We spend a lot of time draining power-plant water tanks just to look at the silt on the floor and the suction strainers. I'd like us to build our own small tethered underwater inspection vehicle, about five a year for our crews. It goes in through a round 500 mm manhole, should be no longer than 550 mm so it can turn between the pipes, and one person has to lower and lift it, so 10 kg at most without the hand control. Depth is 20 m, with 20 m of line and IP68 for everything that goes under. It should cruise at about 0.3 m/s and get from top to bottom, or back, within five minutes. The big thing is that it can hang still just above the silt without stirring it up.

There's often no mains at the tank, so it needs an hour on a charge with the drive running. The operator wears gloves, steers forward, back, left, right, up and down from a wired hand control, and sees the live picture there. The control only gets splashed, but the screen should stay readable when it's put down on a wet floor. One press must cut the drive. The vehicle also carries the action camera we already use, in its dive case (two 3 mm fingers, M5 screw), and needs its own light. If it jams we haul it out on our 8 mm rope, so allow for 450 N, pulled straight back or straight up.

Our technicians must be able to fix it with a multimeter and hand tools. Cost matters: a sensible mid-priced tool, not a showpiece. We have our own workshop with machine tools and an electronics bench, and the usual firms nearby for castings, welding, sheet work, printing, moulding, coating and circuit boards.

The designer's answer:

**What a dive asks for**

Twenty metres of water is 2 bar on every dry room. At 0.3 m/s, about 0.05 m² of frontal area with a drag coefficient of 1.2 costs 2.7 N. The tether costs more: 20 m of two lines, 12.5 mm wide together, gives up to 13.5 N if it all lies across the flow. The drive therefore needs about 16 N.

Twenty metres in five minutes is 0.07 m/s. Even on a full 0.5 × 0.415 m plan area that takes only 0.6 N. Height control needs little force, but it must hold steady. The rope's 450 N is five times the vehicle's weight and sizes the stern.

**Hanging still above silt**

A vertical thruster is the obvious choice, but it blows at the floor and must run all the time. At another 3 A, a 7 Ah battery would last 7 / 9.5 = 0.74 h. A soft air bag needs no power, but half a litre of air at the surface shrinks to a third at 20 m, so the vehicle sinks ever faster.

I use a stiff, closed ballast tank. A pump drives water in against trapped air, and a valve holds it there. The trim then stays put at any depth.

The tank is 125 × 4.8 mm PVC pressure pipe with domed ends, carried high so that the vehicle stays upright. Its long-tube collapse pressure is 2E/(1−ν²)·(t/D)³, about 4 bar with E = 3,000 MPa, against 2 bar outside.

The ballast room is 188 mm long and holds 1.97 l. I estimate 9.52 l of displacement against 9.0 kg, which is 5 N of lift when empty. Neutral takes 0.52 l, or 26 s at 1.2 l/min. At the surface the pump's 2.5 bar relief stops filling at 1.97 × 2.5 / 3.5 = 1.4 l, about 9 N heavy.

Filled at 20 m, the room comes up with 2 + 2.5 = 4.5 bar of trapped air, and PVC can shatter under compressed air while someone lifts it out. The ballast room, still PVC in the model that follows, must get an aluminium tube and ends and be tested before the vehicle is put to work. Tube and bulkheads are 1.05 l of material, so in the same sizes aluminium adds 1.05 × 1.3 = 1.37 kg. That takes 13 N from 5 N of lift, and the vehicle would sink with its tank empty. Cement won't hold aluminium either, so thinner walls, joints, weight and lift have to be worked out.

**Water that must not run to one end**

With an estimated 37 mm between the centres of buoyancy and mass, the righting stiffness is 9 × 9.81 × 0.037 = 3.3 N m per radian. The neutral ballast, free over 400 mm, has a surface 89 mm wide and upsets with ρgbL³/12 = 4.7 N m per radian, so the vehicle would tip. Two bulkheads cut the length to 188 mm and the upset to 0.6. The ends beyond them are sealed floats.

A dip tube reaches to 3 mm above the room's floor. From the bow port a 12 mm hose runs through a groove in the dry housing's roof to the valve box at the stern. A 0.2 mm strainer keeps coarse grit out of the pump.

The normally closed valve has a 2.5 mm orifice. Six bar under its seat pushes with 2.9 N against a 3.5 N spring. With six bar on top it opens at 6.4 N, and the coil pulls 9 N. Ashore, a hand-turned bleed screw on the tank side lets the trapped air blow the ballast out without power.

**Two thrusters that pass the manhole**

Two horizontal propellers, 252 mm apart, drive and steer. Smaller ones would make a narrower vehicle, but for 8 N each at 0.3 m/s an 80 mm disc needs 8.4 W of ideal power and a 125 mm disc 5.9 W. The manhole has room for the larger, so I take it. The guard rings are 163 mm outside and 137 mm inside, leaving about 6 mm at the blade tips.

Each 5.2:1 gearmotor gives 0.25 N m at about 730 rpm, or 19 W, so a propeller may need three times the ideal power. At the 0.8 N m peak the 2 mm drive pin sees 0.8 / 0.006 = 133 N at each shear face, 42 MPa. Two 626 bearings carry the 6 mm stainless shaft and two lip seals rated for 5 bar run on it. On a straight course, propellers of opposite hand cancel each other's torque.

A pod is a PVC tube between an acetal plug and an aluminium nose, both on O-rings, drawn together by four tie rods through two acrylic plates. The same plates are the arms to the frame.

**A frame that is light in water**

Side, bow and pod plates are 10 mm acrylic and the stern plate is 15 mm. Acrylic is only about a fifth denser than water and cuts by laser without tooling. Aluminium plate of the same thickness would weigh more than twice as much and use up the lift. Threads in an acrylic edge tend to split it, so the loaded edge joints pull on steel barrel nuts. Only the light deck is screwed into an edge. A stainless cross member at the bow also trims the vehicle level.

The rope eye is 15 mm PVC. Taken as a simple beam between its screws, a straight pull gives 450 × 64 / 4 = 7,200 N mm on a 15 × 15 mm limb, 13 MPa. Straight up, 450 × 41.5 = 18,700 N mm bends its two 22 × 15 mm roots, 11 MPa, and pulls each screw with at least 18,700 / 7.5 / 2 = 1,250 N; the PVC threads have yet to be worked out for that. The stern plate's posts widen upward from 18 to 41 mm, where the rope bends them most; I estimate 12 MPa there.

**Dry rooms at 2 bar**

Battery and relay board sit in a milled acetal housing, open below. Its 12 mm acrylic lid spans 69 mm between seal lines: 0.61 × 0.2 × 69² / 12² = 4 MPa. The sea presses the lid onto its O-ring.

Lamp and live camera have turned aluminium cups with plain acrylic discs. An aluminium bezel clamps each disc on the cup's rim, so no screw bends it. The action camera stands on a printed fork to starboard and tilts 45° down by hand.

**Commands a technician can trace**

Feeding the motors from shore would send 6.5 A through 40 m of core. In 1.5 mm² copper that loses 3 V of 11. The battery therefore goes aboard and the tether carries only commands, control supply and video.

The four steering buttons work relays through diodes, and the up and down buttons work the pump's bridge chip and the valve's two transistors. There is no software, so faults can be traced with a multimeter. Four relays form the two motors' reversing bridges. The main relay hangs on a core that passes the hand control's stop button, so a press or a lost cable drops thrusters, pump and valve, and lamp and picture with them.

The hand control has six buttons at 30 mm pitch for gloves and a 4.3 inch monitor. Its head rests on a loose 50 mm tube, which keeps the screen off a wet floor.

**Making five a year**

Nothing here pays for a mould. Round parts are turned from bar or pipe, plates are laser-cut or routed, and housing and valve box are milled. The tank's domes are heat-formed from sheet. Propellers, guard struts, camera fork and hand-control shells are printed in nylon powder, which allows their curved shapes. Motors, pump, valve, seals, glands, cameras, battery and switches are bought.

**Closing it and opening it again**

The thrusters are built first and screwed to the side plates. The sides then close on housing, bow plate and cross members. Battery and board stand on the lid and drop out with it on slack leads. The tank is cemented, leak-tested through its vents and strapped on with two band clamps. Once its propeller and two strut screws are off, hexagon-headed arm screws let an open spanner free a thruster from the frame; its lead is unplugged inside the housing. A link plug in the charging socket is the main switch.

**Check against the brief**

- Manhole 500 mm: met end-on, 415 mm over the guards.
- Length 550 mm: met, 497 mm from bow plug to rope eye and about 540 mm with the rope's knot, which has to be measured as tied.
- Mass 10 kg: 9.0 kg empty and 9.5 kg with neutral ballast with the PVC room; missed with an aluminium one of the same sizes, at 9.0 + 1.37 = 10.4 kg empty. Even with the PVC room it is missed at 10.6 kg with the 1.97 × 4.5 / 5.5 = 1.6 l it can take in at 20 m, so the ballast is pumped out before lifting. After a lost cable the pump is dead, and two people must lift it. That stays open: the fill has to be limited, or the buyer asked for a second person. The tether, about 1.5 kg by its size and weight in water, isn't counted; whether it belongs to the 10 kg is also to be asked.
- 20 m and IP68: to be tested under pressure.
- 0.3 m/s: to be tested; the power margin is good.
- 20 m in five minutes: missed until the aluminium room is worked out, as in the same sizes it leaves no lift to come up with. With the PVC room, a tether that weighs 3 N in water leaves about 2 N of lift, against 0.6 N needed.
- Hanging still: missed until then too, as the vehicle would lie on the silt. The closed tank itself holds its trim; to be tested in water.
- One hour: 7 Ah / 6.5 A = 65 minutes with a new pack. That is thin, as pump and valve add 2.2 A while they run; to be tested. With a tenth of its charge lost the pack gives 58 minutes, so a larger one has to be found.
- 450 N: low stresses straight back by calculation; not shown straight up until the eye's threads are worked out; to be proved by a pull each way.
- Six commands, picture, one-press stop, light and action camera: met, but the stop's cap is only 9 mm wide, 21 mm from the up button; to be tried with gloves, and enlarged if they miss it.
- Hand control splashed, and readable on a wet floor: to be tested.
- Repair with hand tools: missed for the cemented tank, the potted lamp and camera leads and the tether's potted splices, met for the rest. I keep tank, lamp and camera cups with their leads, and the whole tether in stock as finished spares that a technician can exchange; the price of a set has to be worked out, and the buyer asked whether exchange will do.
- Cost: not costed; parts and labour have to be priced before release.

The trade-offs are mine. There is no automatic depth hold and no leak sensor. A heavy tether on the eye tips the bow up, by an estimated 13° at 0.3 kg, and lowers the stern towards the silt; a float on the tether has to be sized against it. The tether does not unplug at the vehicle. A stop also darkens the screen. If the cable is lost, the valve shuts, so the vehicle keeps its trim and must come home on the rope.

design.py (build123d, millimetres) builds the pieces and their assembly, and ends with product, the parts list, where each made piece names the folder of its shop programs. Its other words: bodies: what moves as one, the first standing still; joins: how the copies of a body hold; joints: a tree, each at 0 in the pose drawn; holds_by: the pair that keeps a setting, or hand, or load; stops: copies that meet at the end of a range; couples: gears, screws, belts and cables; springs: their two ends; cables: drawn only; order: each copy with the way it comes from, and how far; show: about six seconds of the product at work; carries: the load of its use; yearly: how many are made in a year; spec: the ratings, loads, sizes and flows of such a product; drives: what moves each axis; balances: it walks, flies, swims or balances; unit: two parts of one bought reducer or screw. Part 1 of 4:

FILE: design.py
"""A tethered inspection ROV with a ballast tank, two thrusters and a six-button pendant.

x runs from bow to stern with 0 at the middle of the tank, port is -y, z is up.
"""

from collections import namedtuple
from math import acos, atan2, cos, hypot, radians, sin, tan

from build123d import *


X, Y, Z = Vector(1, 0, 0), Vector(0, 1, 0), Vector(0, 0, 1)
SIDES = (-1, 1)  # port, starboard
LOW = (Align.CENTER, Align.CENTER, Align.MIN)
HIGH = (Align.CENTER, Align.CENTER, Align.MAX)
EDGE = 0.5  # lead-in chamfer of bores, spigots and shaft ends
PLATE = 10  # side, bow and pod plates, guard rings and stern bracket

# Threads as (major diameter, pitch, tap drill), and clearance holes.
M3, M4, M5, M6, M8, M10 = (3, 0.5, 2.5), (4, 0.7, 3.3), (5, 0.8, 4.2), (6, 1, 5), (8, 1.25, 6.8), (10, 1.5, 8.5)
M12_GLAND, M12_FINE, M8_PLUG = (12, 1.5, 10.5), (12, 1, 11), (8, 1, 7)
G1_8, G1_4 = (9.73, 0.907, 8.8), (13.16, 1.337, 11.8)  # ISO 228 pipe threads of elbows, plugs and strainer
CLEAR = {3: 3.4, 4: 4.5, 5: 5.5}
SINK = {3: 6.8, 5: 11.3}  # ISO 10642 heads
PILOT = 2.3  # for 2.9 tapping screws
WASHER_T = 1  # ISO 7089 M5
BARREL_D, BARREL_IN, BARREL_WAY = 8, 10, 18  # screws into a plate's edge run free and pull on a barrel nut across it
GLAND_SEAL, GLAND_SEAT = (12, 16, 1.5), 1.2  # a rubber washer under each gland, and what it is squeezed to

# Ballast tank: PVC pressure pipe 125 x 4.8 (ISO 1452), joined by two sleeves to heat-formed caps. Two bulkheads seal both ends as floats, so that
# the water cannot run to one end and upset the vehicle. The 2 litres between them are shut off from the sea: a pump drives water in against
# the air that is trapped there, so a trim holds at every depth.
TANK_Z, TANK_D, TANK_WALL = 184, 125, 4.8
CAP_D, CAP_SEAM, DOME_DEPTH = 132, 185, 50  # the bow cap has the same seam as the stern cap
DOME_WALL, CAP_SPIGOT, CAP_DRAFT, CAP_SOCKET = 7, 12, 3, 125.1
BOW_RIM, STERN_RIM = 110, 84  # from the tank's middle to each sleeve's rim
BOW_TAPER, STERN_TAPER = (2.5, 10), (0.5, 0.5)  # the rim's bevel, radial and along
SEAT_D, RUN_IN, BULKHEAD_D = 117.4, 118, 117.3  # the seats are bored, as the pipe's own bore lies anywhere from 114 to 115.8
BULKHEAD_EDGE, DISH_D, BOW_WEB, STERN_WEB = 14, 88, 22, 12  # from a row of screws to the face; the hollow toward the float
DISH_MOUTH = (104, 9)  # beyond the screws the hollow widens, for lift
TUBE_SCREW_X, CAP_SCREW_X, STERN_SCREW_X = -102, -117, 114
BOW_SCREW_ANGLES, STERN_SCREW_ANGLES = (-15, 120, 225), (0, 180)  # from port, over the top
PORT_X, PORT_ANGLE = -162, -75
PORT_D, PORT_H, PORT_HOLE, PORT_PLAY, PORT_L = 24, 9, 18, 0.1, 18  # the bush that carries the elbow: its head, and its spigot in the sleeve's hole
PORT_SPOT, PORT_WAY = (25, 1.3), 20  # the spot face under its head, and its clearance hole in the tube
ELBOW_TAP = (10, 12.2)  # an elbow's port is tapped, and drilled to a flat bottom, so deep
STERN_VENT = (225, 60)  # round the axis and off it
STANDPIPE_D, STANDPIPE_WALL, STANDPIPE_BEND, STANDPIPE_SEAT, STANDPIPE_GRIP = 8, 1, 20, 8.2, 10
STANDPIPE_FOOT, STANDPIPE_TOP = 57, 26  # radii from the tank's axis
PICK_UP_X, PICK_UP_DROP = 40, 29  # the dip tube's mouth lies 3 over the floor and aft of the room's middle, as the tether lifts the bow
BAND_X, BAND_W, BAND_T, BAND_BEND = 61, 12, 0.7, 1.5  # DIN 3017 worm-drive clamps
WORM = (10, 20, 15)  # the clamp's housing, to starboard
NAME_X, NAME_L, NAME_H, NAME_T, NAME_FACE, NAME_NOSE, NAME_BEVEL = 11, 186, 36, 12, 72, 11, 1.5

# Frame of clear acrylic.
FRAME_IN, BOW_X, STERN_X = 46, -168, 183
FRAME_OUT, FRAME_MID = FRAME_IN + PLATE, FRAME_IN + PLATE / 2
FRAME_H, POST_H, RAIL_H, POST_X, POST_SLOPE = 90, 106, 22, 76, 16
SIDE_WINDOWS = ((-157, -139, 20, 78), (-119, -56, 24, 78), (-30, 76, 24, 76))
CORNER = 5
BOW_PLATE_X, BOW_SCREW_Z, HOSE_NOTCH = -134, (16, 60), 15
STERN_T, STERN_HALF, STERN_SCREW_Y = 15, 59, 10
STERN_WINDOW = ((41, 26, 8), (41, 46, 25), (18, 76, 8))  # corners as half width, height and radius: the posts widen upward, where the rope bends them most
TIE_Z, SPACER_D, SPACER_WALL = 97, 8, 1
BAR_W, BAR_H, BAR_Z, BAR_SCREW = 30, 15, 4, 8  # the stern cross member, of aluminium
WEIGHT_W, WEIGHT_H, LAMP_WAY = 40, 30, (12, 16)  # the bow one is of steel and trims it level; the lamp's cable lies in its slot
WEIGHT_X, BAR_X = -98.5, STERN_X - BAR_W / 2
DECK_X, DECK_Y, DECK_T, DECK_SCREW_Y, DECK_HOLE_AT, DECK_HOLE = (-170, -88), (-12, 46), 4, (2, 38), (-151, 5), 14
BRACKET_Z, BRACKET_SCREW_Y, BRACKET_SCREW_Z = (78, 116), 28, 85
EYE_Z, EYE_T, EYE_L, EYE_HALF, EYE_ROOT, EYE_LIMB, EYE_STRAIGHT, EYE_TIP = 98, 15, 49, 41, 18, 15, 24, 13
EYE_FLARE = 4  # each root blends outward into the bracket

# Dry housing, with the tank's saddle on top.
HOUSING_X, HOUSING_HALF, HOUSING_Z, HOUSING_H = (-68, 84), 38, 16, 99
SHELF_X, SHELF_H = 70, 78
FLANGE_OUT, FLANGE_H, FLANGE_SCREW_X = FRAME_IN - HOUSING_HALF, 14, (-43, 82)
ROOM_X, ROOM_HALF, ROOM_H, ROOM_R = (-58, 74), 30, 70, 11
VAULT_X, VAULT_Y, VAULT_H = 62, -12, 79  # the room is higher beside the hose's groove and ahead of the shelf, for lift
SEAL_OUT, CORD, GROOVE_W, GROOVE_DEEP = 4.5, 2.5, 3.4, 2
HOSE_Y, HOSE_WAY, HOSE_FLOOR, BAND_WAY, BAND_WAY_DEEP = -25, 14, 74, 14, 1.5
LID_T, LID_SCREW_X, LID_SCREW_IN, LID_PLAY = 12, (-58, -14, 30, 74), 5.5, 0.5
FORE_GLANDS = ((-20, 74), (20, 74), (0, 74), (10, 46))  # motors, camera, lamp
AFT_GLANDS = ((22, 70), (22, 44), (-4, 70))  # control, video, pump and valve
RELIEF_AT, CHARGE_AT = (22, 62), (52, 44)  # x and z of the relief valve and the charging socket in the starboard wall
SADDLE_H, SADDLE_SCREW_X, SADDLE_SCREW_Y, SADDLE_SEAT, SADDLE_SPOT = 12, 40, 11, 4, 9
BOARD_X, BOARD_L, BOARD_W, BOARD_T, BOARD_R, BOARD_GAP = 8, 118, 52, 1.6, 4, 4
PILLAR_X, PILLAR_Y, PILLAR_H, PILLAR_STUD = 54.5, 16, 40, 6
BATTERY, VOLTS = (70, 56, 38), 11.1  # six 18650 cells in two layers
TRAY_T, TRAY_FLAT, TRAY_LEG, PAD, BUFFER = 1.5, 25, 8, (56, 34, 3), (17, 44, 12)

# Valve box at the stern. Water runs from the strainer through the pump, up the riser and through the valve to the gallery and the elbow, or back.
# The drain plug closes the gallery's foot, on the tank's side of the valve: undone one turn, it lets the tank's own air blow the ballast out.
BOX_X, BOX_Y, BOX_Z = (130, 182), (-44, 24), (BAR_Z + BAR_H, 93)
VALVE_X, ELBOW_Y, DRAIN_Z = sum(BOX_X) / 2, -34, 59
DRAIN_SEAL, DRAIN_SEAT = (8, 16, 2), 1.6  # the rubber washer under the drain plug, and what fingers squeeze it to
BOX_ROOM, BOX_ROOM_R, PASSAGE, RISER_Y, GALLERY_Y, INTAKE_Y = (37, 60), 9, 4, -27.5, -37, -31
VALVE_FLOOR, VALVE_Z, VALVE_LIFT, ORIFICE = -15, 70, 1, 2.5
CAVITY_THREAD, CAVITY_DEEP, LAND_D, LAND_DEEP, COLLAR_SEAT = 9.5, 14.5, 8, 24.5, 16  # the valve's cavity: thread, chamber, reamed land, O-ring seat
PUMP_X, PUMP_FLOOR, PUMP_Z, PUMP_BAY, PUMP_BAY_R, PUMP_PORT, PUMP_SCREW = 158, -22, 42, (31, 30), 7, 5, (11, 10.5)
SMALL_CORD, SMALL_GROOVE = 1.5, (2.1, 1.15)  # O-rings of valve and pump
BOX_SEAL_OUT, BOX_LID_T, BOX_LID_SCREW, BOX_GLAND_Y = 3.5, 6, (22, 33), -3
BOX_FEET = ((BAR_X, -37), (178, -22), (178, 0))
FLUTES, FLUTE_W, FLUTE_PITCH, FLUTE_H, FLUTE_DEEP = 6, 4, 7, 13, 2
HOSE_D, HOSE_BORE, HOSE_GRIP, HOSE_AFT_Z, ELBOW_REACH, ELBOW_H = 12, 8, 14, 105, 22, 22
ELBOW_STUD = 8

# Thrusters.
POD_Y, POD_Z, POD_D, POD_FORE, POD_AFT = 126, 100, 50, -38, 84
POD_BORE, SPIGOT_D, SPIGOT_L, GROOVE_AT = 42, 41.9, 10, 3
POD_FLANGE, BOSS_D, BOSS_HOLE, PLUG_ROOM = 3, 26, 26.6, (32, 8)
ROD_D, ROD_AT, ROD_OUT, ROD_THREAD = 4, 22, 6.5, 14
POD_PLATE_HALF, POD_PLATE_R, ARM_Z, ARM_SCREW_Z = 30, 8, (42, FRAME_H), (57, 82)
MOTOR_X, MOTOR_D, MOTOR_L, MOTOR_PILOT, MOTOR_PCD, MOTOR_SHAFT, RATIO = 52, 36, 72, 22, 28, 12, 5.2  # 36 mm gearbox face
MOUNT_D, MOUNT_FLANGE, MOUNT_SPIGOT, MOUNT_BORE, LOCK_X = 38, 4, 18.96, 13, 63
BEARING_X, BEARING_D, BEARING_W = 70, 19, 6  # two 626
SEAL_X, SEAL_D, SEAL_W, HUB_X, HUB_D, WEB_BORE = 85, 16, 7, 57, 29, 13  # two lip seals 6 x 16 x 7
SHAFT_D, SHAFT_X, SHAFT_END, SOCKET_D, SOCKET_DEEP, COLLAR_D, GRUB_X = 6, 54.5, 130, 12, 10, 8.5, 60
CLIP_GROOVE, CLIP_W, PIN_D, PIN_X, NUT_X, RELIEF = 5, 0.75, 2, 104, 121, (3.8, 2)
PROP_X, PROP_L, PROP_HUB, PROP_BORE, PROP_CUP, PROP_ANGLE = 102, 31, 20, 6.3, 12.5, 20
# Blade sections: radius, chord, pitch angle, thickness, middle along the hub.
BLADE = ((6, 28, 64, 4.5, 15.5), (10.5, 33, 55, 4.3, 15.5), (15, 40, 47, 4.1, 15.5), (23, 51, 36, 3.8, 16), (31, 57, 30, 3.4, 16),
         (39, 56, 25, 3, 16.5), (47, 50, 22, 2.6, 17), (54, 39, 19, 2.3, 17.5), (59, 25, 18, 2, 18), (62, 11, 17, 1.6, 18))
BLADE_EDGE = 1
RING_X, RING_D, RING_BORE = 112, 163, 137
RING_SCREW_Z, RING_LUG, RING_BLEND = 48, 14, 5  # the ring's second foot on the frame
RING_MID = (RING_D + RING_BORE) / 4
SPIDER_X, SPIDER_W, SPIDER_D, SPIDER_SEAT, SPIDER_LUG, SPIDER_PLAY = 53, 12, 58, 48, 10, 0.4
STRUT_ANGLES, STRUT_W, STRUT_T, STRUT_FOOT, STRUT_FOOT_D = (30, 120), 8, 7.5, 14, 10  # from the top, outboard

# Lamp, live camera and recording camera at the bow
OPTICS_Y, LAMP_Z, CAMERA_Z = 10, 22, 66
CUP_D, CUP_BOSS, CUP_BORE, CUP_ROOM, CUP_FLOOR = 40, 20, 28, 22, 4
LAMP_CUP, CAMERA_CUP = (30, 14), (35, 24)  # length, and depth of the board's step
CAMERA_BOARD, LENS_H = 19, 21  # a 19 x 19 board camera, and its M12 lens over the board
CUP_SEAL, CUP_CORD, CUP_GROOVE = 32, 2, (2.7, 1.5)
WINDOW_D, WINDOW_T, WINDOW_SCREW = CUP_D, 6, 17
BEZEL_W, BEZEL_R, BEZEL_T, BEZEL_BORE, BEZEL_SEAT = 43, 4, 6, 30, (40.3, 1.5)  # the plate that clamps a window, and the recess that centres it
DISC_D, SLEEVE_D, SLEEVE_BORE, CUSHION, CUSHION_GAP = 27.6, 27.8, 24.8, 24, 1.55
# The recording camera stands abreast of the bow plate, out of the live camera's view; an action-camera fork for 3 mm fingers carries it.
HINGE_X, HINGE_Z, FORK_OUT, TILT = -135, 37, 32, 45
FINGER, FINGER_GAP, FINGER_R, FINGER_L, HINGE_HOLE, CASE_RISE = 2.8, 3.4, 7.5, 13.5, 5.2, 13
MOUNT_T, MOUNT_W, ARM_T, KEEL_T, STOP_FACE = 6, 20, 9, 5, (9, 14.5)
NUT_POCKET, NUT_DEEP, NUT_LIP, NUT_BOSS, NUT_SLIT = 8.2, 4.9, (8.5, 1.2), 12.5, 1
CASE = (34, 70, 58)

# Pendant: y along it from its foot, z toward the buttons.
PENDANT_AT, PENDANT_TILT = (20, -487), 9
SHELL_W, SHELL_L, SHELL_R, PARTING, RIM_H, HEEL = 56, 228, 10, 11, 17, 4
BODY_W, BODY_Y, BODY_H, BODY_R, SHELL_WALL = 48, (2, 210), 41, 8, 3
INSIDE_W, INSIDE_Y, CEILING, HEAD_CEILING = 42, (7, 222), 36, 31
HEAD_Y, HEAD_END, HEAD_H, NOSE_W, NOSE_H, CORD_Z = (204, 234), 268, 36, 32, 33, 22
NECK_D, NECK_L, NECK_BORE = 14, 12, 8
EAR_X, EAR_Y, EAR_D, EAR_Z = 27.5, (11, 76, 141, 206), 13, (2, 27)
GASKET_IN, GASKET_W, GASKET_T, GASKET_SEAT = 0.5, 3, 3, 2
BUTTON_Y, BUTTON_PITCH, BUTTON_D, BUTTON_TOP, BUTTON_TRAVEL = 29, 30, 18, 43.4, 2.5
TROUGH_W, TROUGH_Z, HOOD_D = 26, 39, 21
BUTTON_Z, BUTTON_RIM, SPRING_D, SPRING_WIRE, SPRING_TOP, SPRING_FREE, PLUNGER_D = 33.5, 20.5, 10, 0.6, 38, 16, 5
PLUNGER_FIT = 0.1  # the button is pushed on its plunger
BLOCK, BLOCK_Z, BLOCK_SCREW, TERMINAL_X = (30, 56, 14), 14, 10, 11
JUMPER_W, JUMPER_T = 7, 0.8
STOP_AT, STOP_D = (-10.5, 197), 10
CLAMP_Y, CLAMP_SCREW, CLAMP_SIZE, CORD_D, CORD_GRIP = 210, 8.5, (25, 8, 2), 6.5, 5.5
MONITOR, MONITOR_AT, MONITOR_TILT, MONITOR_SCREW = (114, 74, 14), (219, 48.6), 16, (8, 30)
STAND_Y, STAND_W, STAND_T, STAND_FOOT, STAND_PAD, STAND_SCREW = 211, 28, 3, 20, 22, (7, 218)
LEAD_HOLE = (5, 194, 28.5)  # diameter, y, z
CAN_D, CAN_WALL, CAN_X, MESH_T, MESH_HOLE, MESH_PITCH = 50, 2.4, (2, 82), 1, 3.2, 4.8
PLUG_AT, PLUG_TO = (116, -273, 100), (93, -192, 122)

# Sizes that follow from those above.
TANK_R, CAP_R, TANK_END = TANK_D / 2, CAP_D / 2, CAP_SEAM - CAP_SPIGOT
DOME_R = (CAP_R ** 2 + DOME_DEPTH ** 2) / (2 * DOME_DEPTH)
SADDLE_Z = HOUSING_Z + HOUSING_H
LID_Z = HOUSING_Z - LID_T
FLANGE_X = (HOUSING_X[0] - FLANGE_OUT, HOUSING_X[1] + FLANGE_OUT)
FLANGE_HALF = HOUSING_HALF + FLANGE_OUT
TRAY_Z = HOUSING_Z + PILLAR_H
BOARD_Z = TRAY_Z + TRAY_T + BOARD_GAP
BRACKET_X, PORT_R = STERN_X + STERN_T, CAP_R - PORT_SPOT[1]
BOX_MID_Z, EYE_MID = sum(BOX_Z) / 2, EYE_Z + EYE_T / 2
POD_PLATE_X = (POD_FORE - PLATE, POD_AFT)
ROD_L = POD_AFT - POD_FORE + 2 * (PLATE + ROD_OUT)
SPACER_L, CAN_L = STERN_X - RING_X - PLATE - 2 * WASHER_T, CAN_X[1] - CAN_X[0] - 2 * MESH_T
BUTTONS = [BUTTON_Y + k * BUTTON_PITCH for k in range(6)]
BLOCKS = [BUTTON_Y + (2 * k + 0.5) * BUTTON_PITCH for k in range(3)]


# ---------------------------------------------------------------- shared features

Bore = namedtuple("Bore", "at along d depth thread thread_depth sink", defaults=(None, 0, 0))


def plain(at, along, d, depth, sink=0):
    return Bore(Vector(at), Vector(along), d, depth, sink=sink)


def tapped(at, along, thread, length, depth=None):
    """A tapped hole; it is drilled three pitches past the thread unless a depth is given."""
    return Bore(Vector(at), Vector(along), thread[2], depth or length + 3 * thread[1], thread, length)


def barrel_holes(edge, inward):
    """In a plate that lies on z = 0: the way of a screw from this point of its edge, and the seat of its barrel nut."""
    return [plain(Vector(edge) + Z * PLATE / 2, inward, CLEAR[5], BARREL_WAY), plain(Vector(edge) + inward * BARREL_IN + Z * PLATE, -Z, BARREL_D, PLATE + 3)]


def drill(holes, point=118):
    """Cuts drilled, countersunk and tapped holes from the part that is being built."""
    for h in holes:
        r = h.d / 2
        points = [(0, 0), (h.sink / 2, 0), (r, h.sink / 2 - r)] if h.sink else [(0, 0), (r, 0)]
        if h.thread:
            points = [(0, 0), (h.thread[0] / 2, 0), (h.thread[0] / 2, h.thread_depth), (r, h.thread_depth)]
        points += [(r, h.depth), (0, h.depth + r * tan(radians(90 - point / 2)))]
        plane = Plane(h.at, z_dir=h.along)
        revolve(section(points).moved(plane.location), Axis(h.at, h.along), mode=Mode.SUBTRACT)


def section(points):
    """A half section in the XZ plane, from (radius, z) points."""
    with BuildSketch(Plane.XZ) as s:
        with BuildLine():
            Polyline(*points, close=True)
        make_face()
    return s.sketch


def stepped(steps, inside=False, shut=(), edge=EDGE):
    """(diameter, from, to) steps as (radius, z) points with their outer corners chamfered; shut: ends (0, -1) that are a bore's floor."""
    way, points = -1 if inside else 1, []
    for k, (d, z0, z1) in enumerate(steps):
        rises = [way * (d - steps[j][0]) / 4 if 0 <= j < len(steps) else edge * (end not in shut) for j, end in ((k - 1, 0), (k + 1, -1))]
        a, b = (max(min(edge, rise, (z1 - z0) / 3), 0) for rise in rises)
        points += [(d / 2 - way * a, z0), (d / 2, z0 + a)] if a else [(d / 2, z0)]
        points += [(d / 2, z1 - b), (d / 2 - way * b, z1)] if b else [(d / 2, z1)]
    return points


def solid_section(points):
    return section([(0, points[0][1]), *points, (0, points[-1][1])])


def ring_section(d0, d1, z0, z1):
    return section([(d0 / 2, z0), (d1 / 2, z0), (d1 / 2, z1), (d0 / 2, z1)])


def outline(corners, plane=Plane.XY):
    """A polygon through (x, y) or (x, y, radius) corners."""
    with BuildSketch(plane) as s:
        with BuildLine():
            Polyline(*[c[:2] for c in corners], close=True)
        face = make_face()
        if face.faces()[0].normal_at().Z < 0:
            raise ValueError("corners run anticlockwise")
        for c in corners:
            if len(c) > 2 and c[2]:
                fillet(s.vertices().sort_by_distance((c[0], c[1], 0))[0], c[2])
    return s.sketch


def oblong(x0, x1, y0, y1, r=0, plane=Plane.XY):
    """A rectangle between limits, with round corners."""
    with BuildSketch(plane) as s:
        with Locations(((x0 + x1) / 2, (y0 + y1) / 2)):
            long, short = sorted((x1 - x0, y1 - y0), reverse=True)
            if r >= long / 2:
                Circle(r)
            elif r >= short / 2:
                SlotOverall(long, short, rotation=0 if x1 - x0 > y1 - y0 else 90)
            elif r:
                RectangleRounded(x1 - x0, y1 - y0, r)
            else:
                Rectangle(x1 - x0, y1 - y0)
    return s.sketch


def grown(box, by):
    x0, x1, y0, y1, r = box
    return x0 - by, x1 + by, y0 - by, y1 + by, r + by


def level(z):
    return Plane.XY.offset(z)


def hexagon(across, z0, z1, mode=Mode.ADD):
    with BuildSketch(level(z0)) as s:
        RegularPolygon(across / 2, 6, major_radius=False)
    extrude(s.sketch, z1 - z0, mode=mode)


def square(half, other=None):
    return [(i * half, j * (other or half)) for i in SIDES for j in SIDES]


def walk(t, steps, way=1):
    """Follows a bent strip of thickness t from the origin along X. A step is a flat's length, or (angle, inside radius) with + folding up.
    Gives each step's (underside, top) points at start, middle and end, and the heading at the end."""
    at, heading, parts = Vector(0, 0), 0, []
    up = lambda a: Vector(-sin(radians(a)), cos(radians(a)))
    for step in steps:
        if isinstance(step, tuple):
            angle, r = step
            arm = r + t if angle > 0 else -r
            poses = [(at + up(heading) * arm - up(a) * arm, a) for a in (heading, heading + angle / 2, heading + angle)]
        else:
            poses = [(at + up(heading - 90) * s, heading) for s in (0, step / 2, step)]
        parts.append([tuple(Vector(way * q.X, q.Y) for q in (p, p + up(a) * t)) for p, a in poses])
        at, heading = poses[-1]
    return parts, heading


def strip_section(t, ahead, behind=()):
    """The section, in the XZ plane, of a strip that runs from the origin toward +X (ahead) and -X (behind)."""
    with BuildSketch(Plane.XZ) as s:
        with BuildLine():
            for steps, way in ((ahead, 1), (behind, -1)):
                parts = walk(t, steps, way)[0]
                for step, part in zip(steps, parts):
                    for a, m, b in zip(*part):
                        ThreePointArc(a, m, b) if isinstance(step, tuple) else Line(a, b)
                Line(*(parts[-1][-1] if parts else ((0, 0), (0, t))))
        make_face()
    return s.sketch


def frame(at, z_dir, x_dir=None):
    return Plane(Vector(at), x_dir=x_dir, z_dir=Vector(z_dir)).location


def lengthwise(x, y, z):
    """Local Z along the vehicle's x, local X to starboard, local Y up."""
    return frame((x, y, z), X, Y)


def radial(angle, hand=1):
    """Outward from the tank's axis, in the coordinates of a piece that lies lengthwise."""
    return Vector(-hand * cos(radians(angle)), sin(radians(angle)), 0)


# ---------------------------------------------------------------- ballast tank

def round_tank(r, angle, z, hand=1):
    return radial(angle, hand) * r + Z * z, -radial(angle, hand)


BOW_SEAT, STERN_SEAT = (CAP_SCREW_X - BULKHEAD_EDGE, TUBE_SCREW_X + BULKHEAD_EDGE), (STERN_SCREW_X - BULKHEAD_EDGE, STERN_SCREW_X + BULKHEAD_EDGE)
BOW_BORE, STERN_BORE = ([(RUN_IN / 2 + EDGE, out * TANK_END), (RUN_IN / 2, out * (TANK_END - EDGE)), (RUN_IN / 2, mouth + 4 * out * EDGE), (SEAT_D / 2, mouth), (SEAT_D / 2, shoulder)]
                        for out, mouth, shoulder in ((-1, *BOW_SEAT), (1, *STERN_SEAT[::-1])))
TUBE_HOLES = [
    *[plain(*round_tank(TANK_R, a, x), CLEAR[4], 8) for x in (TUBE_SCREW_X, CAP_SCREW_X) for a in BOW_SCREW_ANGLES],
    *[plain(*round_tank(TANK_R, a, STERN_SCREW_X), CLEAR[4], 8) for a in STERN_SCREW_ANGLES],
    plain(*round_tank(TANK_R, PORT_ANGLE, PORT_X), PORT_WAY, 8),
]


def make_tank_tube():
    """Each bulkhead passes freely down the run-in, enters its seat and stops on the shoulder."""
    with BuildPart() as p:
        revolve(ring_section(TANK_D - 2 * TANK_WALL, TANK_D, -TANK_END, TANK_END), Axis.Z)
        for bore in (BOW_BORE, STERN_BORE):
            revolve(solid_section(bore), Axis.Z, mode=Mode.SUBTRACT)
        drill(TUBE_HOLES)
    return p.part


def sleeve_contours(rim, taper):
    """Outside and inside of a sleeve, from its rim at z = 0 to the seam."""
    return [(CAP_R - taper[0], 0), (CAP_R, taper[1]), (CAP_R, CAP_SEAM - rim)], [(CAP_SOCKET / 2 + 0.3, 0), (CAP_SOCKET / 2, 1), (CAP_SOCKET / 2, CAP_SEAM - rim)]


BOW_SLEEVE, STERN_SLEEVE = sleeve_contours(BOW_RIM, BOW_TAPER), sleeve_contours(STERN_RIM, STERN_TAPER)
BOW_SLEEVE_HOLES = [plain(*round_tank(CAP_R, a, -CAP_SCREW_X - BOW_RIM, -1), CLEAR[4], 6) for a in BOW_SCREW_ANGLES]
PORT_SEAT = [plain(*round_tank(CAP_R, PORT_ANGLE, -PORT_X - BOW_RIM, -1), d, depth) for d, depth in (PORT_SPOT, (PORT_HOLE, 6))]
STERN_SLEEVE_HOLES = [plain(*round_tank(CAP_R, a, STERN_SCREW_X - STERN_RIM), CLEAR[4], 6) for a in STERN_SCREW_ANGLES]


def tank_sleeve(contours, holes, seats=()):
    with BuildPart() as p:
        revolve(section([*contours[0], *contours[1][::-1]]), Axis.Z)
        drill(holes)
        drill(seats, 180)
    return p.part


def make_bow_sleeve():
    return tank_sleeve(BOW_SLEEVE, BOW_SLEEVE_HOLES, PORT_SEAT)


def make_stern_sleeve():
    return tank_sleeve(STERN_SLEEVE, STERN_SLEEVE_HOLES)


# A cap has z = 0 at the seam. Its spigot lies in the sleeve and butts on the tube; its vent stays open until the cement has set, and serves for the leak test.
DOME_CENTRE = DOME_DEPTH - DOME_R
CAP_OUT = [(TANK_R - EDGE, -CAP_SPIGOT), (TANK_R, EDGE - CAP_SPIGOT), (TANK_R, 0), (CAP_R, 0)]
BOW_VENT_WAY, STERN_VENT_WAY = Z, radial(STERN_VENT[0]) * sin(radians(STERN_VENT[1])) + Z * cos(radians(STERN_VENT[1]))
BOW_CAP_HOLE, STERN_CAP_HOLE = (tapped(Z * DOME_CENTRE + out * DOME_R, -out, G1_8, DOME_WALL + 2.5) for out in (BOW_VENT_WAY, STERN_VENT_WAY))


def dome_section(r, points):
    """An arc about the dome's centre from the axis to the first point, then straight lines, and back along the axis."""
    tip = (0, DOME_CENTRE + r)
    with BuildSketch(Plane.XZ) as s:
        with BuildLine():
            RadiusArc(tip, points[0], r)
            Polyline(*points, (0, points[-1][1]), tip)
        make_face()
    return s.sketch


def cap_inside(deep):
    """The room inside a cap, which is the shape of its forming tool, down to this depth under the seam."""
    r, z = CAP_R * (1 - DOME_WALL / DOME_R), DOME_CENTRE * DOME_WALL / DOME_R
    return dome_section(DOME_R - DOME_WALL, [(r, z), (r + (z + deep) * tan(radians(CAP_DRAFT)), -deep)])


def tank_cap(hole):
    with BuildPart() as p:
        revolve(dome_section(DOME_R, CAP_OUT[::-1]), Axis.Z)
        revolve(cap_inside(CAP_SPIGOT), Axis.Z, mode=Mode.SUBTRACT)
        drill([hole])
    return p.part


def make_bow_cap():
    return tank_cap(BOW_CAP_HOLE)


def make_stern_cap():
    return tank_cap(STERN_CAP_HOLE)


# A bulkhead has z = 0 at the face toward the ballast, and +z toward its float.
BOW_BULKHEAD_T, STERN_BULKHEAD_T = (seat[1] - seat[0] for seat in (BOW_SEAT, STERN_SEAT))
PIPE_AT, PIPE_BORE = radial(PORT_ANGLE, -1) * STANDPIPE_TOP, STANDPIPE_D - 2 * STANDPIPE_WALL


def rim_holes(angles, hand, *rows):
    """Blind, so that no screw leads into the tank."""
    return [tapped(*round_tank(BULKHEAD_D / 2, a, z, hand), M4, 10) for z in rows for a in angles]


BOW_BULKHEAD_HOLES = [
    *rim_holes(BOW_SCREW_ANGLES, -1, BULKHEAD_EDGE, BOW_BULKHEAD_T - BULKHEAD_EDGE),
    plain(PIPE_AT + Z * BOW_WEB, -Z, STANDPIPE_SEAT, STANDPIPE_GRIP), plain(PIPE_AT, Z, STANDPIPE_SEAT, STANDPIPE_GRIP),  # standpipe and dip tube, in line
    plain(PIPE_AT, Z, PIPE_BORE, BOW_WEB - STANDPIPE_GRIP + 2),
]
STERN_BULKHEAD_HOLES = rim_holes(STERN_SCREW_ANGLES, 1, BULKHEAD_EDGE)


def bulkhead_contours(t, web):
    return stepped([(BULKHEAD_D, 0, t)]), stepped([(DISH_D, web, t - DISH_MOUTH[1]), (DISH_MOUTH[0], t - DISH_MOUTH[1], t)], True, (0,))


def bulkhead(t, web, holes):
    rim, dish = bulkhead_contours(t, web)
    with BuildPart() as p:
        revolve(solid_section(rim), Axis.Z)
        revolve(solid_section(dish), Axis.Z, mode=Mode.SUBTRACT)
        drill(holes)
    return p.part


def make_bow_bulkhead():
    return bulkhead(BOW_BULKHEAD_T, BOW_WEB, BOW_BULKHEAD_HOLES)


def make_stern_bulkhead():
    return bulkhead(STERN_BULKHEAD_T, STERN_WEB, STERN_BULKHEAD_HOLES)


def tube(d, wall, length):
    with BuildPart() as p:
        Cylinder(d / 2, length, align=LOW)
        Cylinder(d / 2 - wall, length, align=LOW, mode=Mode.SUBTRACT)
    return p.part


STANDPIPE_RISE, STANDPIPE_RUN = STANDPIPE_FOOT - STANDPIPE_TOP, BOW_SEAT[1] - BOW_WEB + STANDPIPE_GRIP - EDGE - PORT_X
DIP_RUN = PICK_UP_X - BOW_SEAT[1] + STANDPIPE_GRIP


def bent_pipe(rise, run):
    """Up from the origin, and along X."""
    with BuildPart() as p:
        with BuildLine(Plane.XZ) as path:
            FilletPolyline((0, 0), (0, rise), (run, rise), radius=STANDPIPE_BEND)
        with BuildSketch():
            Circle(STANDPIPE_D / 2)
            Circle(PIPE_BORE / 2, mode=Mode.SUBTRACT)
        sweep(path=path.line)
    return p.part


def make_standpipe():
    """From the port's bush up into the bow float, and aft into the bulkhead."""
    return bent_pipe(STANDPIPE_RISE, STANDPIPE_RUN)


def make_dip_tube():
    """From the floor of the ballast room up, and forward into the bulkhead."""
    return bent_pipe(PICK_UP_DROP, DIP_RUN)


# The port's bush has z = 0 under its head, and +z outward.
PORT_OUT = stepped([(PORT_HOLE - PORT_PLAY, -PORT_L, 0), (PORT_D, 0, PORT_H)])
PORT_THREAD = tapped((0, 0, PORT_H), -Z, G1_4, *ELBOW_TAP)
PORT_SOCKET = plain((0, 0, -PORT_L), Z, STANDPIPE_SEAT, round(STANDPIPE_FOOT + EDGE - PORT_R + PORT_L, 1), STANDPIPE_SEAT + 4 * EDGE)


def make_tank_port():
    """Cemented on the sleeve's spot face, where the sea presses it home. It has the elbow's whole thread and a flat for its seal, and a socket for the standpipe."""
    with BuildPart() as p:
        revolve(solid_section(PORT_OUT), Axis.Z)
        drill([PORT_THREAD], 180)
        drill([PORT_SOCKET])
        Hole(PIPE_BORE / 2)
    return p.part


def nameplate_outline():
    x, y = NAME_L / 2, NAME_H / 2
    return outline([(NAME_NOSE - x, -y, 8), (x - NAME_NOSE, -y, 8), (x + 2, 0, 14), (x - NAME_NOSE, y, 8), (NAME_NOSE - x, y, 8), (-x - 2, 0, 14)])


# Steps in the nameplate's back as (floor, from, to), over the two bands and the stern sleeve.
NAME_STEPS = [*[(NAME_FACE - TANK_R - BAND_T - 0.5, side * BAND_X - NAME_X - BAND_WAY / 2, side * BAND_X - NAME_X + BAND_WAY / 2) for side in SIDES],
              (NAME_FACE - CAP_R - 0.2, STERN_RIM - NAME_X - 1, NAME_L / 2 + 5)]


def make_nameplate():
    """Its face is z = 0. The back is hollowed to the tank, and stepped over the bands and the stern sleeve."""
    with BuildPart() as p:
        extrude(nameplate_outline(), NAME_T)
        chamfer(p.edges().group_by(Axis.Z)[0], NAME_BEVEL)
        with Locations((0, 0, NAME_FACE)):
            Cylinder(TANK_R, 2 * NAME_L, rotation=(0, 90, 0), mode=Mode.SUBTRACT)
        for floor, x0, x1 in NAME_STEPS:
            extrude(oblong(x0, x1, -NAME_H, NAME_H, plane=level(floor)), NAME_T, mode=Mode.SUBTRACT)
    return p.part


# ---------------------------------------------------------------- frame

BAR_MID = BAR_Z + BAR_H / 2
HOUSING_SCREWS = [(x, HOUSING_Z + FLANGE_H / 2) for x in FLANGE_SCREW_X]
BOW_SCREWS = [(BOW_PLATE_X + PLATE / 2, z) for z in BOW_SCREW_Z]
BAR_SCREWS = [(x + side * BAR_SCREW, BAR_MID) for x in (WEIGHT_X, BAR_X) for side in SIDES]
ARM_SCREWS = [(x + PLATE / 2, z) for x in POD_PLATE_X for z in ARM_SCREW_Z]
RING_SCREWS = (TIE_Z, RING_SCREW_Z)
SIDE_HOLES = [*[plain((*at, PLATE), -Z, CLEAR[5], PLATE + 2) for at in BOW_SCREWS + HOUSING_SCREWS + BAR_SCREWS + ARM_SCREWS],
              *[hole for z in RING_SCREWS for hole in barrel_holes((RING_X, z), -X)]]


def side_outline():
    with BuildSketch() as s:
        add(outline([(BOW_X, 0, CORNER), (STERN_X, 0), (STERN_X, RAIL_H), (RING_X, RAIL_H, CORNER), (RING_X, POST_H),
                     (POST_X, POST_H, CORNER), (POST_X - POST_SLOPE, FRAME_H, CORNER), (BOW_X, FRAME_H, CORNER)]))
        for window in SIDE_WINDOWS:
            add(oblong(*window, CORNER), mode=Mode.SUBTRACT)
    return s.sketch


def plate(sketch, t, holes=()):
    with BuildPart() as p:
        extrude(sketch, t)
        drill(holes)
    return p.part


def make_side_plate():
    return plate(side_outline(), PLATE, SIDE_HOLES)


WINDOW_SCREWS = [(OPTICS_Y + i, z + j) for z in (LAMP_Z, CAMERA_Z) for i, j in square(WINDOW_SCREW)]
BOW_HOLES = [
    *[tapped((*at, PLATE), -Z, M3, PLATE + 1) for at in WINDOW_SCREWS],
    *[hole for side in SIDES for z in BOW_SCREW_Z for hole in barrel_holes((side * FRAME_IN, z), -side * X)],
    *[tapped((y, FRAME_H, PLATE / 2), -Y, M4, 9.5) for y in DECK_SCREW_Y],
]


def bow_outline():
    with BuildSketch() as s:
        add(oblong(-FRAME_IN, FRAME_IN, 0, FRAME_H))
        with Locations((HOSE_Y, FRAME_H)):
            Circle(HOSE_NOTCH / 2, mode=Mode.SUBTRACT)
        with Locations((OPTICS_Y, LAMP_Z), (OPTICS_Y, CAMERA_Z)):
            Circle(CUP_BOSS / 2 + 0.3, mode=Mode.SUBTRACT)
    return s.sketch


def make_bow_plate():
    return plate(bow_outline(), PLATE, BOW_HOLES)


TIES = [(side * FRAME_MID, TIE_Z) for side in SIDES]
BRACKET_SCREWS = [(side * BRACKET_SCREW_Y, BRACKET_SCREW_Z) for side in SIDES]
STERN_SCREWS = [(side * STERN_SCREW_Y, BAR_MID) for side in SIDES]
STERN_HOLES = [*[plain((*at, STERN_T), -Z, CLEAR[5], STERN_T + 2) for at in TIES + STERN_SCREWS],
               *[tapped((*at, STERN_T), -Z, M5, STERN_T + 2) for at in BRACKET_SCREWS]]


def stern_outline():
    with BuildSketch() as s:
        add(oblong(-STERN_HALF, STERN_HALF, 0, POST_H, CORNER))
        add(outline([(side * y, z, r) for side in (1, -1) for y, z, r in STERN_WINDOW[::side]]), mode=Mode.SUBTRACT)
    return s.sketch


def make_stern_plate():
    return plate(stern_outline(), STERN_T, STERN_HOLES)


def make_stern_spacer():
    return tube(SPACER_D, SPACER_WALL, SPACER_L)


def deck_outline():
    with BuildSketch() as s:
        add(oblong(*DECK_X, *DECK_Y, CORNER))
        with Locations(*[(BOW_PLATE_X + PLATE / 2, y) for y in DECK_SCREW_Y]):
            Circle(CLEAR[4] / 2, mode=Mode.SUBTRACT)
        with Locations(DECK_HOLE_AT):
            Circle(DECK_HOLE / 2, mode=Mode.SUBTRACT)
    return s.sketch


def make_deck():
    return plate(deck_outline(), DECK_T)


WEIGHT_HOLES = [tapped((i * BAR_SCREW, j * FRAME_IN, 0), -j * Y, M5, 11.2) for i in SIDES for j in SIDES]
BAR_HOLES = [*WEIGHT_HOLES, *[tapped((BAR_W / 2, y, 0), -X, M5, 11.2) for y, _ in STERN_SCREWS],
             *[plain((x - BAR_X, y, BAR_H / 2), -Z, CLEAR[4], BAR_H + 2) for x, y in BOX_FEET]]


WEIGHT_MID = (WEIGHT_H - BAR_H) / 2  # both cross members have z = 0 on their row of screws


def make_bow_weight():
    with BuildPart() as p:
        with Locations((0, 0, WEIGHT_MID)):
            Box(WEIGHT_W, 2 * FRAME_IN, WEIGHT_H)
        with Locations((0, OPTICS_Y, WEIGHT_MID + WEIGHT_H / 2)):
            Box(WEIGHT_W, *LAMP_WAY, align=HIGH, mode=Mode.SUBTRACT)
        drill(WEIGHT_HOLES)
    return p.part


def make_stern_bar():
    with BuildPart() as p:
        Box(BAR_W, 2 * FRAME_IN, BAR_H)
        drill(BAR_HOLES)
    return p.part


EYE_SCREW_Y = EYE_HALF - EYE_ROOT / 2
BRACKET_HOLES = [*[plain((*at, 0), Z, CLEAR[5], PLATE + 2) for at in TIES + BRACKET_SCREWS],
                 *[plain((side * EYE_SCREW_Y, EYE_MID, 0), Z, CLEAR[5], PLATE + 2, SINK[5]) for side in SIDES]]
EYE_HOLES = [tapped((0, side * EYE_SCREW_Y, EYE_T / 2), X, M5, 21.5) for side in SIDES]


def bracket_outline():
    return oblong(-STERN_HALF, STERN_HALF, *BRACKET_Z, 8)


def make_bracket_plate():
    return plate(bracket_outline(), PLATE, BRACKET_HOLES)


def eye_outline():
    inner, deep = EYE_HALF - EYE_ROOT, EYE_L - EYE_LIMB
    root = [(2 * EYE_FLARE, EYE_HALF, 16), (0, EYE_HALF + EYE_FLARE)]
    half = [(0, inner), (EYE_STRAIGHT - 2, inner, 14), (deep, EYE_TIP - 5, 9)], [(EYE_L, EYE_TIP + 2, 20), (EYE_STRAIGHT + 4, EYE_HALF, 28), *root]
    other = [[(c[0], -c[1], *c[2:]) for c in part[::-1]] for part in half]
    return outline([*other[1], *half[1], *half[0], *other[0]])


def make_rope_eye():
    return plate(eye_outline(), EYE_T, EYE_HOLES)


# ---------------------------------------------------------------- dry housing

HOUSING_PLAN = (*HOUSING_X, -HOUSING_HALF, HOUSING_HALF, 2)
FLANGE_PLAN = (*FLANGE_X, -FLANGE_HALF, FLANGE_HALF, 6)
ROOM_PLAN = (*ROOM_X, -ROOM_HALF, ROOM_HALF, ROOM_R)
VAULT_PLAN = (ROOM_X[0], VAULT_X, VAULT_Y, ROOM_HALF, ROOM_R)
SEAL_PLAN = grown(ROOM_PLAN, SEAL_OUT)
LID_SCREWS = [*[(x, side * (FLANGE_HALF - LID_SCREW_IN)) for x in LID_SCREW_X for side in SIDES],
              (FLANGE_X[0] + LID_SCREW_IN, 0), (FLANGE_X[1] - LID_SCREW_IN, 0)]
SADDLE_SCREWS = square(SADDLE_SCREW_X, SADDLE_SCREW_Y)
FLANGE_HOLES = [tapped((*at, 0), Z, M4, FLANGE_H + 1.5) for at in LID_SCREWS]
SIDE_SCREW_HOLES = [tapped((x, side * FLANGE_HALF, FLANGE_H / 2), -side * Y, M5, 11.2, 12.6) for x in FLANGE_SCREW_X for side in SIDES]
ROOF_HOLES = [tapped((*at, HOUSING_H), -Z, M4, 13) for at in SADDLE_SCREWS]
GLAND_HOLES = [*[tapped((HOUSING_X[0], y, z - HOUSING_Z), X, M12_GLAND, 17, 20) for y, z in FORE_GLANDS],
               *[tapped((HOUSING_X[1], y, z - HOUSING_Z), -X, M12_GLAND, 17, 20) for y, z in AFT_GLANDS],
               *[tapped((x, HOUSING_HALF, z - HOUSING_Z), -Y, M12_GLAND, 12) for x, z in (RELIEF_AT, CHARGE_AT)]]


def seal_groove(plan, plane=Plane.XY):
    with BuildSketch(plane) as s:
        add(oblong(*grown(plan, GROOVE_W / 2)))
        add(oblong(*grown(plan, -GROOVE_W / 2)), mode=Mode.SUBTRACT)
    return s.sketch


def make_dry_housing():
    """Open at the bottom. The ballast hose and the two bands lie in grooves of its roof."""
    with BuildPart() as p:
        extrude(oblong(*HOUSING_PLAN), HOUSING_H)
        extrude(oblong(*FLANGE_PLAN), FLANGE_H)
        extrude(oblong(SHELF_X, FLANGE_X[1], -FLANGE_HALF, FLANGE_HALF, plane=level(SHELF_H)), HOUSING_H, mode=Mode.SUBTRACT)
        extrude(oblong(*FLANGE_X, HOSE_Y - HOSE_WAY / 2, HOSE_Y + HOSE_WAY / 2, plane=level(HOSE_FLOOR)), HOUSING_H, mode=Mode.SUBTRACT)
        with Locations(*[(side * BAND_X, 0, HOUSING_H) for side in SIDES]):
            Box(BAND_WAY, 2 * FLANGE_HALF, BAND_WAY_DEEP, align=HIGH, mode=Mode.SUBTRACT)
        extrude(oblong(*ROOM_PLAN), ROOM_H, mode=Mode.SUBTRACT)
        extrude(oblong(*VAULT_PLAN), VAULT_H, mode=Mode.SUBTRACT)
        extrude(seal_groove(SEAL_PLAN), GROOVE_DEEP, mode=Mode.SUBTRACT)
        drill(FLANGE_HOLES + ROOF_HOLES + GLAND_HOLES + SIDE_SCREW_HOLES)
    return p.part


PILLARS = [(BOARD_X + i, j) for i, j in square(PILLAR_X, PILLAR_Y)]
LID_HOLES = [*[plain((*at, LID_T), -Z, CLEAR[4], LID_T + 2) for at in LID_SCREWS],
             *[tapped((*at, LID_T), -Z, M3, PILLAR_STUD + 1, PILLAR_STUD + 2) for at in PILLARS]]


def lid_outline():
    """It drops out between the side plates, with battery and board on it."""
    return oblong(*grown(FLANGE_PLAN, -LID_PLAY))


def make_housing_lid():
    return plate(lid_outline(), LID_T, LID_HOLES)


SADDLE_PLAN = (HOUSING_X[0], SHELF_X, -HOUSING_HALF, HOUSING_HALF, 2)


def make_saddle():
    with BuildPart() as p:
        extrude(oblong(*SADDLE_PLAN), SADDLE_H)
        with Locations((0, 0, TANK_Z - SADDLE_Z)):
            Cylinder(TANK_R, 2 * TANK_END, rotation=(0, 90, 0), mode=Mode.SUBTRACT)
        with Locations(*[(*at, SADDLE_H) for at in SADDLE_SCREWS]):
            CounterBoreHole(CLEAR[4] / 2, SADDLE_SPOT / 2, SADDLE_H - SADDLE_SEAT)
    return p.part


TRAY_STEPS = [TRAY_FLAT, (90, TRAY_T), TRAY_LEG]


def make_tray():
    """A channel that presses the battery down and carries the board, drawn with its length along Y."""
    with BuildPart() as p:
        extrude(strip_section(TRAY_T, TRAY_STEPS, TRAY_STEPS), BOARD_L / 2, both=True)
        with Locations(*[(*at, 0) for at in square(PILLAR_Y, PILLAR_X)]):
            Cylinder(CLEAR[3] / 2, TRAY_T, align=LOW, mode=Mode.SUBTRACT)
    return p.part


def pad_outline(size):
    return oblong(-size[0] / 2, size[0] / 2, -size[1] / 2, size[1] / 2, 3)


def make_battery_pad():
    return plate(pad_outline(PAD), PAD[2])


def make_battery_buffer():
    """Fills the gap between one end of the battery and two pillars."""
    return plate(pad_outline(BUFFER), BUFFER[2])


def make_relay_board():
    with BuildPart() as p:
        extrude(oblong(-BOARD_L / 2, BOARD_L / 2, -BOARD_W / 2, BOARD_W / 2, BOARD_R), BOARD_T)
        with Locations(*square(PILLAR_X, PILLAR_Y)):
            Hole(1.6)
    return p.part


# ---------------------------------------------------------------- valve box

def in_box(x, y, z):
    """A point of the vehicle in the box's own coordinates, whose Z runs from the middle of the lid's face toward port."""
    return Vector(x - VALVE_X, z - BOX_MID_Z, BOX_Y[1] - y)


BOX_HALF, BOX_DEEP = (BOX_X[1] - BOX_X[0]) / 2, BOX_Y[1] - BOX_Y[0]
BOX_PLAN = (-BOX_HALF, BOX_HALF, BOX_Z[0] - BOX_MID_Z, BOX_Z[1] - BOX_MID_Z, 2)
VALVE_AT, PUMP_AT = in_box(VALVE_X, VALVE_FLOOR, VALVE_Z), in_box(PUMP_X, PUMP_FLOOR, PUMP_Z)
BOX_ROOM_PLAN = (-BOX_ROOM[0] / 2, BOX_ROOM[0] / 2, -BOX_ROOM[1] / 2, BOX_ROOM[1] / 2, BOX_ROOM_R)
BAY_PLAN = (*[mid + side * size / 2 for mid, size in zip(PUMP_AT, PUMP_BAY) for side in SIDES], PUMP_BAY_R)
BOX_SEAL_PLAN = grown(BOX_ROOM_PLAN, BOX_SEAL_OUT)
RISER_X, INTAKE_X = PUMP_X - PUMP_PORT, PUMP_X + PUMP_PORT
FLUTE_X = [(k - (FLUTES - 1) / 2) * FLUTE_PITCH for k in range(FLUTES)]

BOX_LID_HOLES = [tapped((*at, 0), Z, M3, 11) for at in square(*BOX_LID_SCREW)]
CAVITY = [tapped(VALVE_AT, Z, M12_FINE, CAVITY_THREAD, CAVITY_DEEP), plain(VALVE_AT, Z, LAND_D, LAND_DEEP)]  # the drill's cone leads the O-ring into the land
ELBOW_PORT = tapped(in_box(VALVE_X, ELBOW_Y, BOX_Z[1]), -Y, G1_4, *ELBOW_TAP)  # flat-bottomed, to keep a wall over the valve's chamber
BOX_HOLES = [
    tapped(in_box(BOX_X[1], INTAKE_Y, PUMP_Z), -X, G1_8, 9.5, 11.5), plain(in_box(BOX_X[1], INTAKE_Y, PUMP_Z), -X, PASSAGE, BOX_X[1] - INTAKE_X + 1),  # strainer
    tapped(in_box(RISER_X, RISER_Y, BOX_Z[0]), Y, M6, 9, VALVE_Z - BOX_Z[0] - 3),  # riser to the valve's chamber, plugged at its foot
    *[plain(in_box(x, PUMP_FLOOR, PUMP_Z), Z, PASSAGE, PUMP_FLOOR - y + 1) for x, y in ((INTAKE_X, INTAKE_Y), (RISER_X, RISER_Y))],
    *[tapped(PUMP_AT + Vector(PUMP_SCREW) * side, Z, M3, 8) for side in SIDES],
    plain(in_box(VALVE_X, GALLERY_Y, BOX_Z[1]), -Y, PASSAGE, BOX_Z[1] - DRAIN_Z),  # gallery: from the elbow's port past the valve's nose to the drain plug
    tapped(in_box(VALVE_X, BOX_Y[0], DRAIN_Z), -Z, M8, 7.5, 9.5),  # drain plug
    tapped(in_box(BOX_X[1], BOX_GLAND_Y, BOX_MID_Z), -X, M12_GLAND, 12),
    *[tapped(in_box(x, y, BOX_Z[0]), Y, M4, 11.1, 12.3) for x, y in BOX_FEET],
]


def make_valve_box():
    """The room takes the valve's coil over the pump, which sits in a deeper bay."""
    with BuildPart() as p:
        extrude(oblong(*BOX_PLAN), BOX_DEEP)
        extrude(oblong(*BOX_ROOM_PLAN), VALVE_AT.Z, mode=Mode.SUBTRACT)
        extrude(oblong(*BAY_PLAN), PUMP_AT.Z, mode=Mode.SUBTRACT)
        extrude(seal_groove(BOX_SEAL_PLAN), GROOVE_DEEP, mode=Mode.SUBTRACT)
        with Locations(VALVE_AT):
            Cylinder(COLLAR_SEAT / 2, SMALL_GROOVE[1], align=LOW, mode=Mode.SUBTRACT)
        for x in FLUTE_X:
            extrude(oblong(x - FLUTE_W / 2, x + FLUTE_W / 2, BOX_PLAN[2] - FLUTE_W, BOX_PLAN[2] + FLUTE_H, FLUTE_W / 2, level(BOX_DEEP)), -FLUTE_DEEP, mode=Mode.SUBTRACT)
        drill([ELBOW_PORT], 180)
        drill(BOX_LID_HOLES + CAVITY + BOX_HOLES)
    return p.part


VALVE_LID_HOLES = [plain((*at, BOX_LID_T), -Z, CLEAR[3], BOX_LID_T + 2) for at in square(*BOX_LID_SCREW)]


def make_valve_lid():
    return plate(oblong(*BOX_PLAN), BOX_LID_T, VALVE_LID_HOLES)


# ---------------------------------------------------------------- thrusters

ARM_L = POD_Y - FRAME_OUT
POD_PLATE_HOLES = [*[plain((*at, PLATE), -Z, CLEAR[4], PLATE + 2) for at in square(ROD_AT)],
                   *[hole for z in ARM_SCREW_Z for hole in barrel_holes((ARM_L, z - POD_Z), -X)]]


def pod_plate_outline():
    """A square round the pod, with an arm that slopes down to the frame."""
    h, r = POD_PLATE_HALF, POD_PLATE_R
    with BuildSketch() as s:
        add(outline([(-h, -h, r), (-h / 3, -h - 3, 20), (ARM_L, ARM_Z[0] - POD_Z), (ARM_L, ARM_Z[1] - POD_Z), (h, h, r), (-h, h, r)]))
        Circle(BOSS_HOLE / 2, mode=Mode.SUBTRACT)
    return s.sketch


def make_pod_plate():
    return plate(pod_plate_outline(), PLATE, POD_PLATE_HOLES)


POD_TUBE_L = POD_AFT - POD_FORE - 2 * POD_FLANGE
POD_SHOULDER = SPIDER_X - POD_FORE - POD_FLANGE
POD_TUBE_IN = stepped([(POD_BORE, 0, POD_TUBE_L)], True, edge=1)


def make_pod_tube():
    with BuildPart() as p:
        Cylinder(POD_D / 2, POD_TUBE_L, align=LOW)
        revolve(solid_section(POD_TUBE_IN), Axis.Z, mode=Mode.SUBTRACT)
        revolve(ring_section(SPIDER_SEAT, POD_D, POD_SHOULDER, POD_TUBE_L), Axis.Z, mode=Mode.SUBTRACT)  # the spider's seat
    return p.part


# Plug and nose have z = 0 at the face that bears on the pod plate, and +z into the pod.
SPIGOT_END = POD_FLANGE + SPIGOT_L
POD_GROOVE = (POD_BORE - 2 * GROOVE_DEEP, POD_FLANGE + GROOVE_AT, POD_FLANGE + GROOVE_AT + GROOVE_W)
PLUG_OUT = stepped([(BOSS_D, -PLATE, 0), (POD_D, 0, POD_FLANGE), (SPIGOT_D, POD_FLANGE, SPIGOT_END)])
PLUG_IN = stepped([(PLUG_ROOM[0], SPIGOT_END - PLUG_ROOM[1], SPIGOT_END)], True, (0,))
PLUG_HOLE = tapped((0, 0, -PLATE), Z, M12_GLAND, 10, 18)


def make_pod_plug():
    with BuildPart() as p:
        revolve(solid_section(PLUG_OUT), Axis.Z)
        revolve(solid_section(PLUG_IN), Axis.Z, mode=Mode.SUBTRACT)
        revolve(ring_section(POD_GROOVE[0], POD_D, *POD_GROOVE[1:]), Axis.Z, mode=Mode.SUBTRACT)
        drill([PLUG_HOLE])
    return p.part


in_nose = lambda x: POD_AFT - x
NOSE_TIP, NOSE_WEB = in_nose(SEAL_X + 2 * SEAL_W), in_nose(BEARING_X + 2 * BEARING_W)
NOSE_OUT = stepped([(BOSS_D, NOSE_TIP, 0), (POD_D, 0, POD_FLANGE), (SPIGOT_D, POD_FLANGE, SPIGOT_END), (HUB_D, SPIGOT_END, in_nose(HUB_X))])
NOSE_IN = stepped([(SEAL_D, NOSE_TIP, in_nose(SEAL_X)), (WEB_BORE, in_nose(SEAL_X), NOSE_WEB), (BEARING_D, NOSE_WEB, in_nose(HUB_X))], True)
NOSE_HOLES = [plain((0, side * HUB_D / 2, in_nose(LOCK_X)), -side * Y, CLEAR[3], 8) for side in SIDES]


def make_pod_nose():
    with BuildPart() as p:
        revolve(solid_section(NOSE_OUT), Axis.Z)
        revolve(solid_section(NOSE_IN), Axis.Z, mode=Mode.SUBTRACT)
        revolve(ring_section(POD_GROOVE[0], POD_D, *POD_GROOVE[1:]), Axis.Z, mode=Mode.SUBTRACT)
        drill(NOSE_HOLES)
    return p.part


MOUNT_L = BEARING_X - MOTOR_X
MOTOR_SCREWS = square(MOTOR_PCD / 2 * cos(radians(45)))
MOUNT_OUT = stepped([(MOUNT_D, 0, MOUNT_FLANGE), (MOUNT_SPIGOT, MOUNT_FLANGE, MOUNT_L)])
MOUNT_IN = stepped([(MOTOR_PILOT + 0.05, 0, 2.1), (MOUNT_BORE, 2.1, MOUNT_L)], True, edge=0.3)
MOUNT_HOLES = [*[plain((*at, MOUNT_FLANGE), -Z, CLEAR[3], MOUNT_FLANGE + 1, SINK[3]) for at in MOTOR_SCREWS],
               *[tapped((0, side * MOUNT_SPIGOT / 2, LOCK_X - MOTOR_X), -side * Y, M3, 4) for side in SIDES],
               plain((MOUNT_SPIGOT / 2, 0, GRUB_X - MOTOR_X), -X, 5, 5)]  # reaches the shaft's set screw


def make_motor_mount():
    """Carries the gearmotor; its spigot traps the bearings in the nose."""
    with BuildPart() as p:
        revolve(solid_section(MOUNT_OUT), Axis.Z)
        revolve(solid_section(MOUNT_IN), Axis.Z, mode=Mode.SUBTRACT)
        drill(MOUNT_HOLES)
    return p.part


on_shaft = lambda x: x - SHAFT_X
CLIP_X = BEARING_X + 2 * BEARING_W
SHAFT_STEPS = [(SOCKET_D, 0, on_shaft(BEARING_X - 1)), (COLLAR_D, on_shaft(BEARING_X - 1), on_shaft(BEARING_X)),
               (SHAFT_D, on_shaft(BEARING_X), on_shaft(NUT_X - RELIEF[1])), (M5[0], on_shaft(NUT_X - RELIEF[1]), on_shaft(SHAFT_END))]
SHAFT_GROOVES = [(CLIP_GROOVE, on_shaft(CLIP_X), on_shaft(CLIP_X + CLIP_W)), (RELIEF[0], on_shaft(NUT_X - RELIEF[1]), on_shaft(NUT_X))]
SHAFT_SOCKET = plain((0, 0, 0), Z, SHAFT_D, SOCKET_DEEP + 1)
SHAFT_HOLES = [tapped((SOCKET_D / 2, 0, on_shaft(GRUB_X)), -X, M3, 4.5), plain((SHAFT_D / 2, 0, on_shaft(PIN_X)), -X, PIN_D, SHAFT_D + 2)]
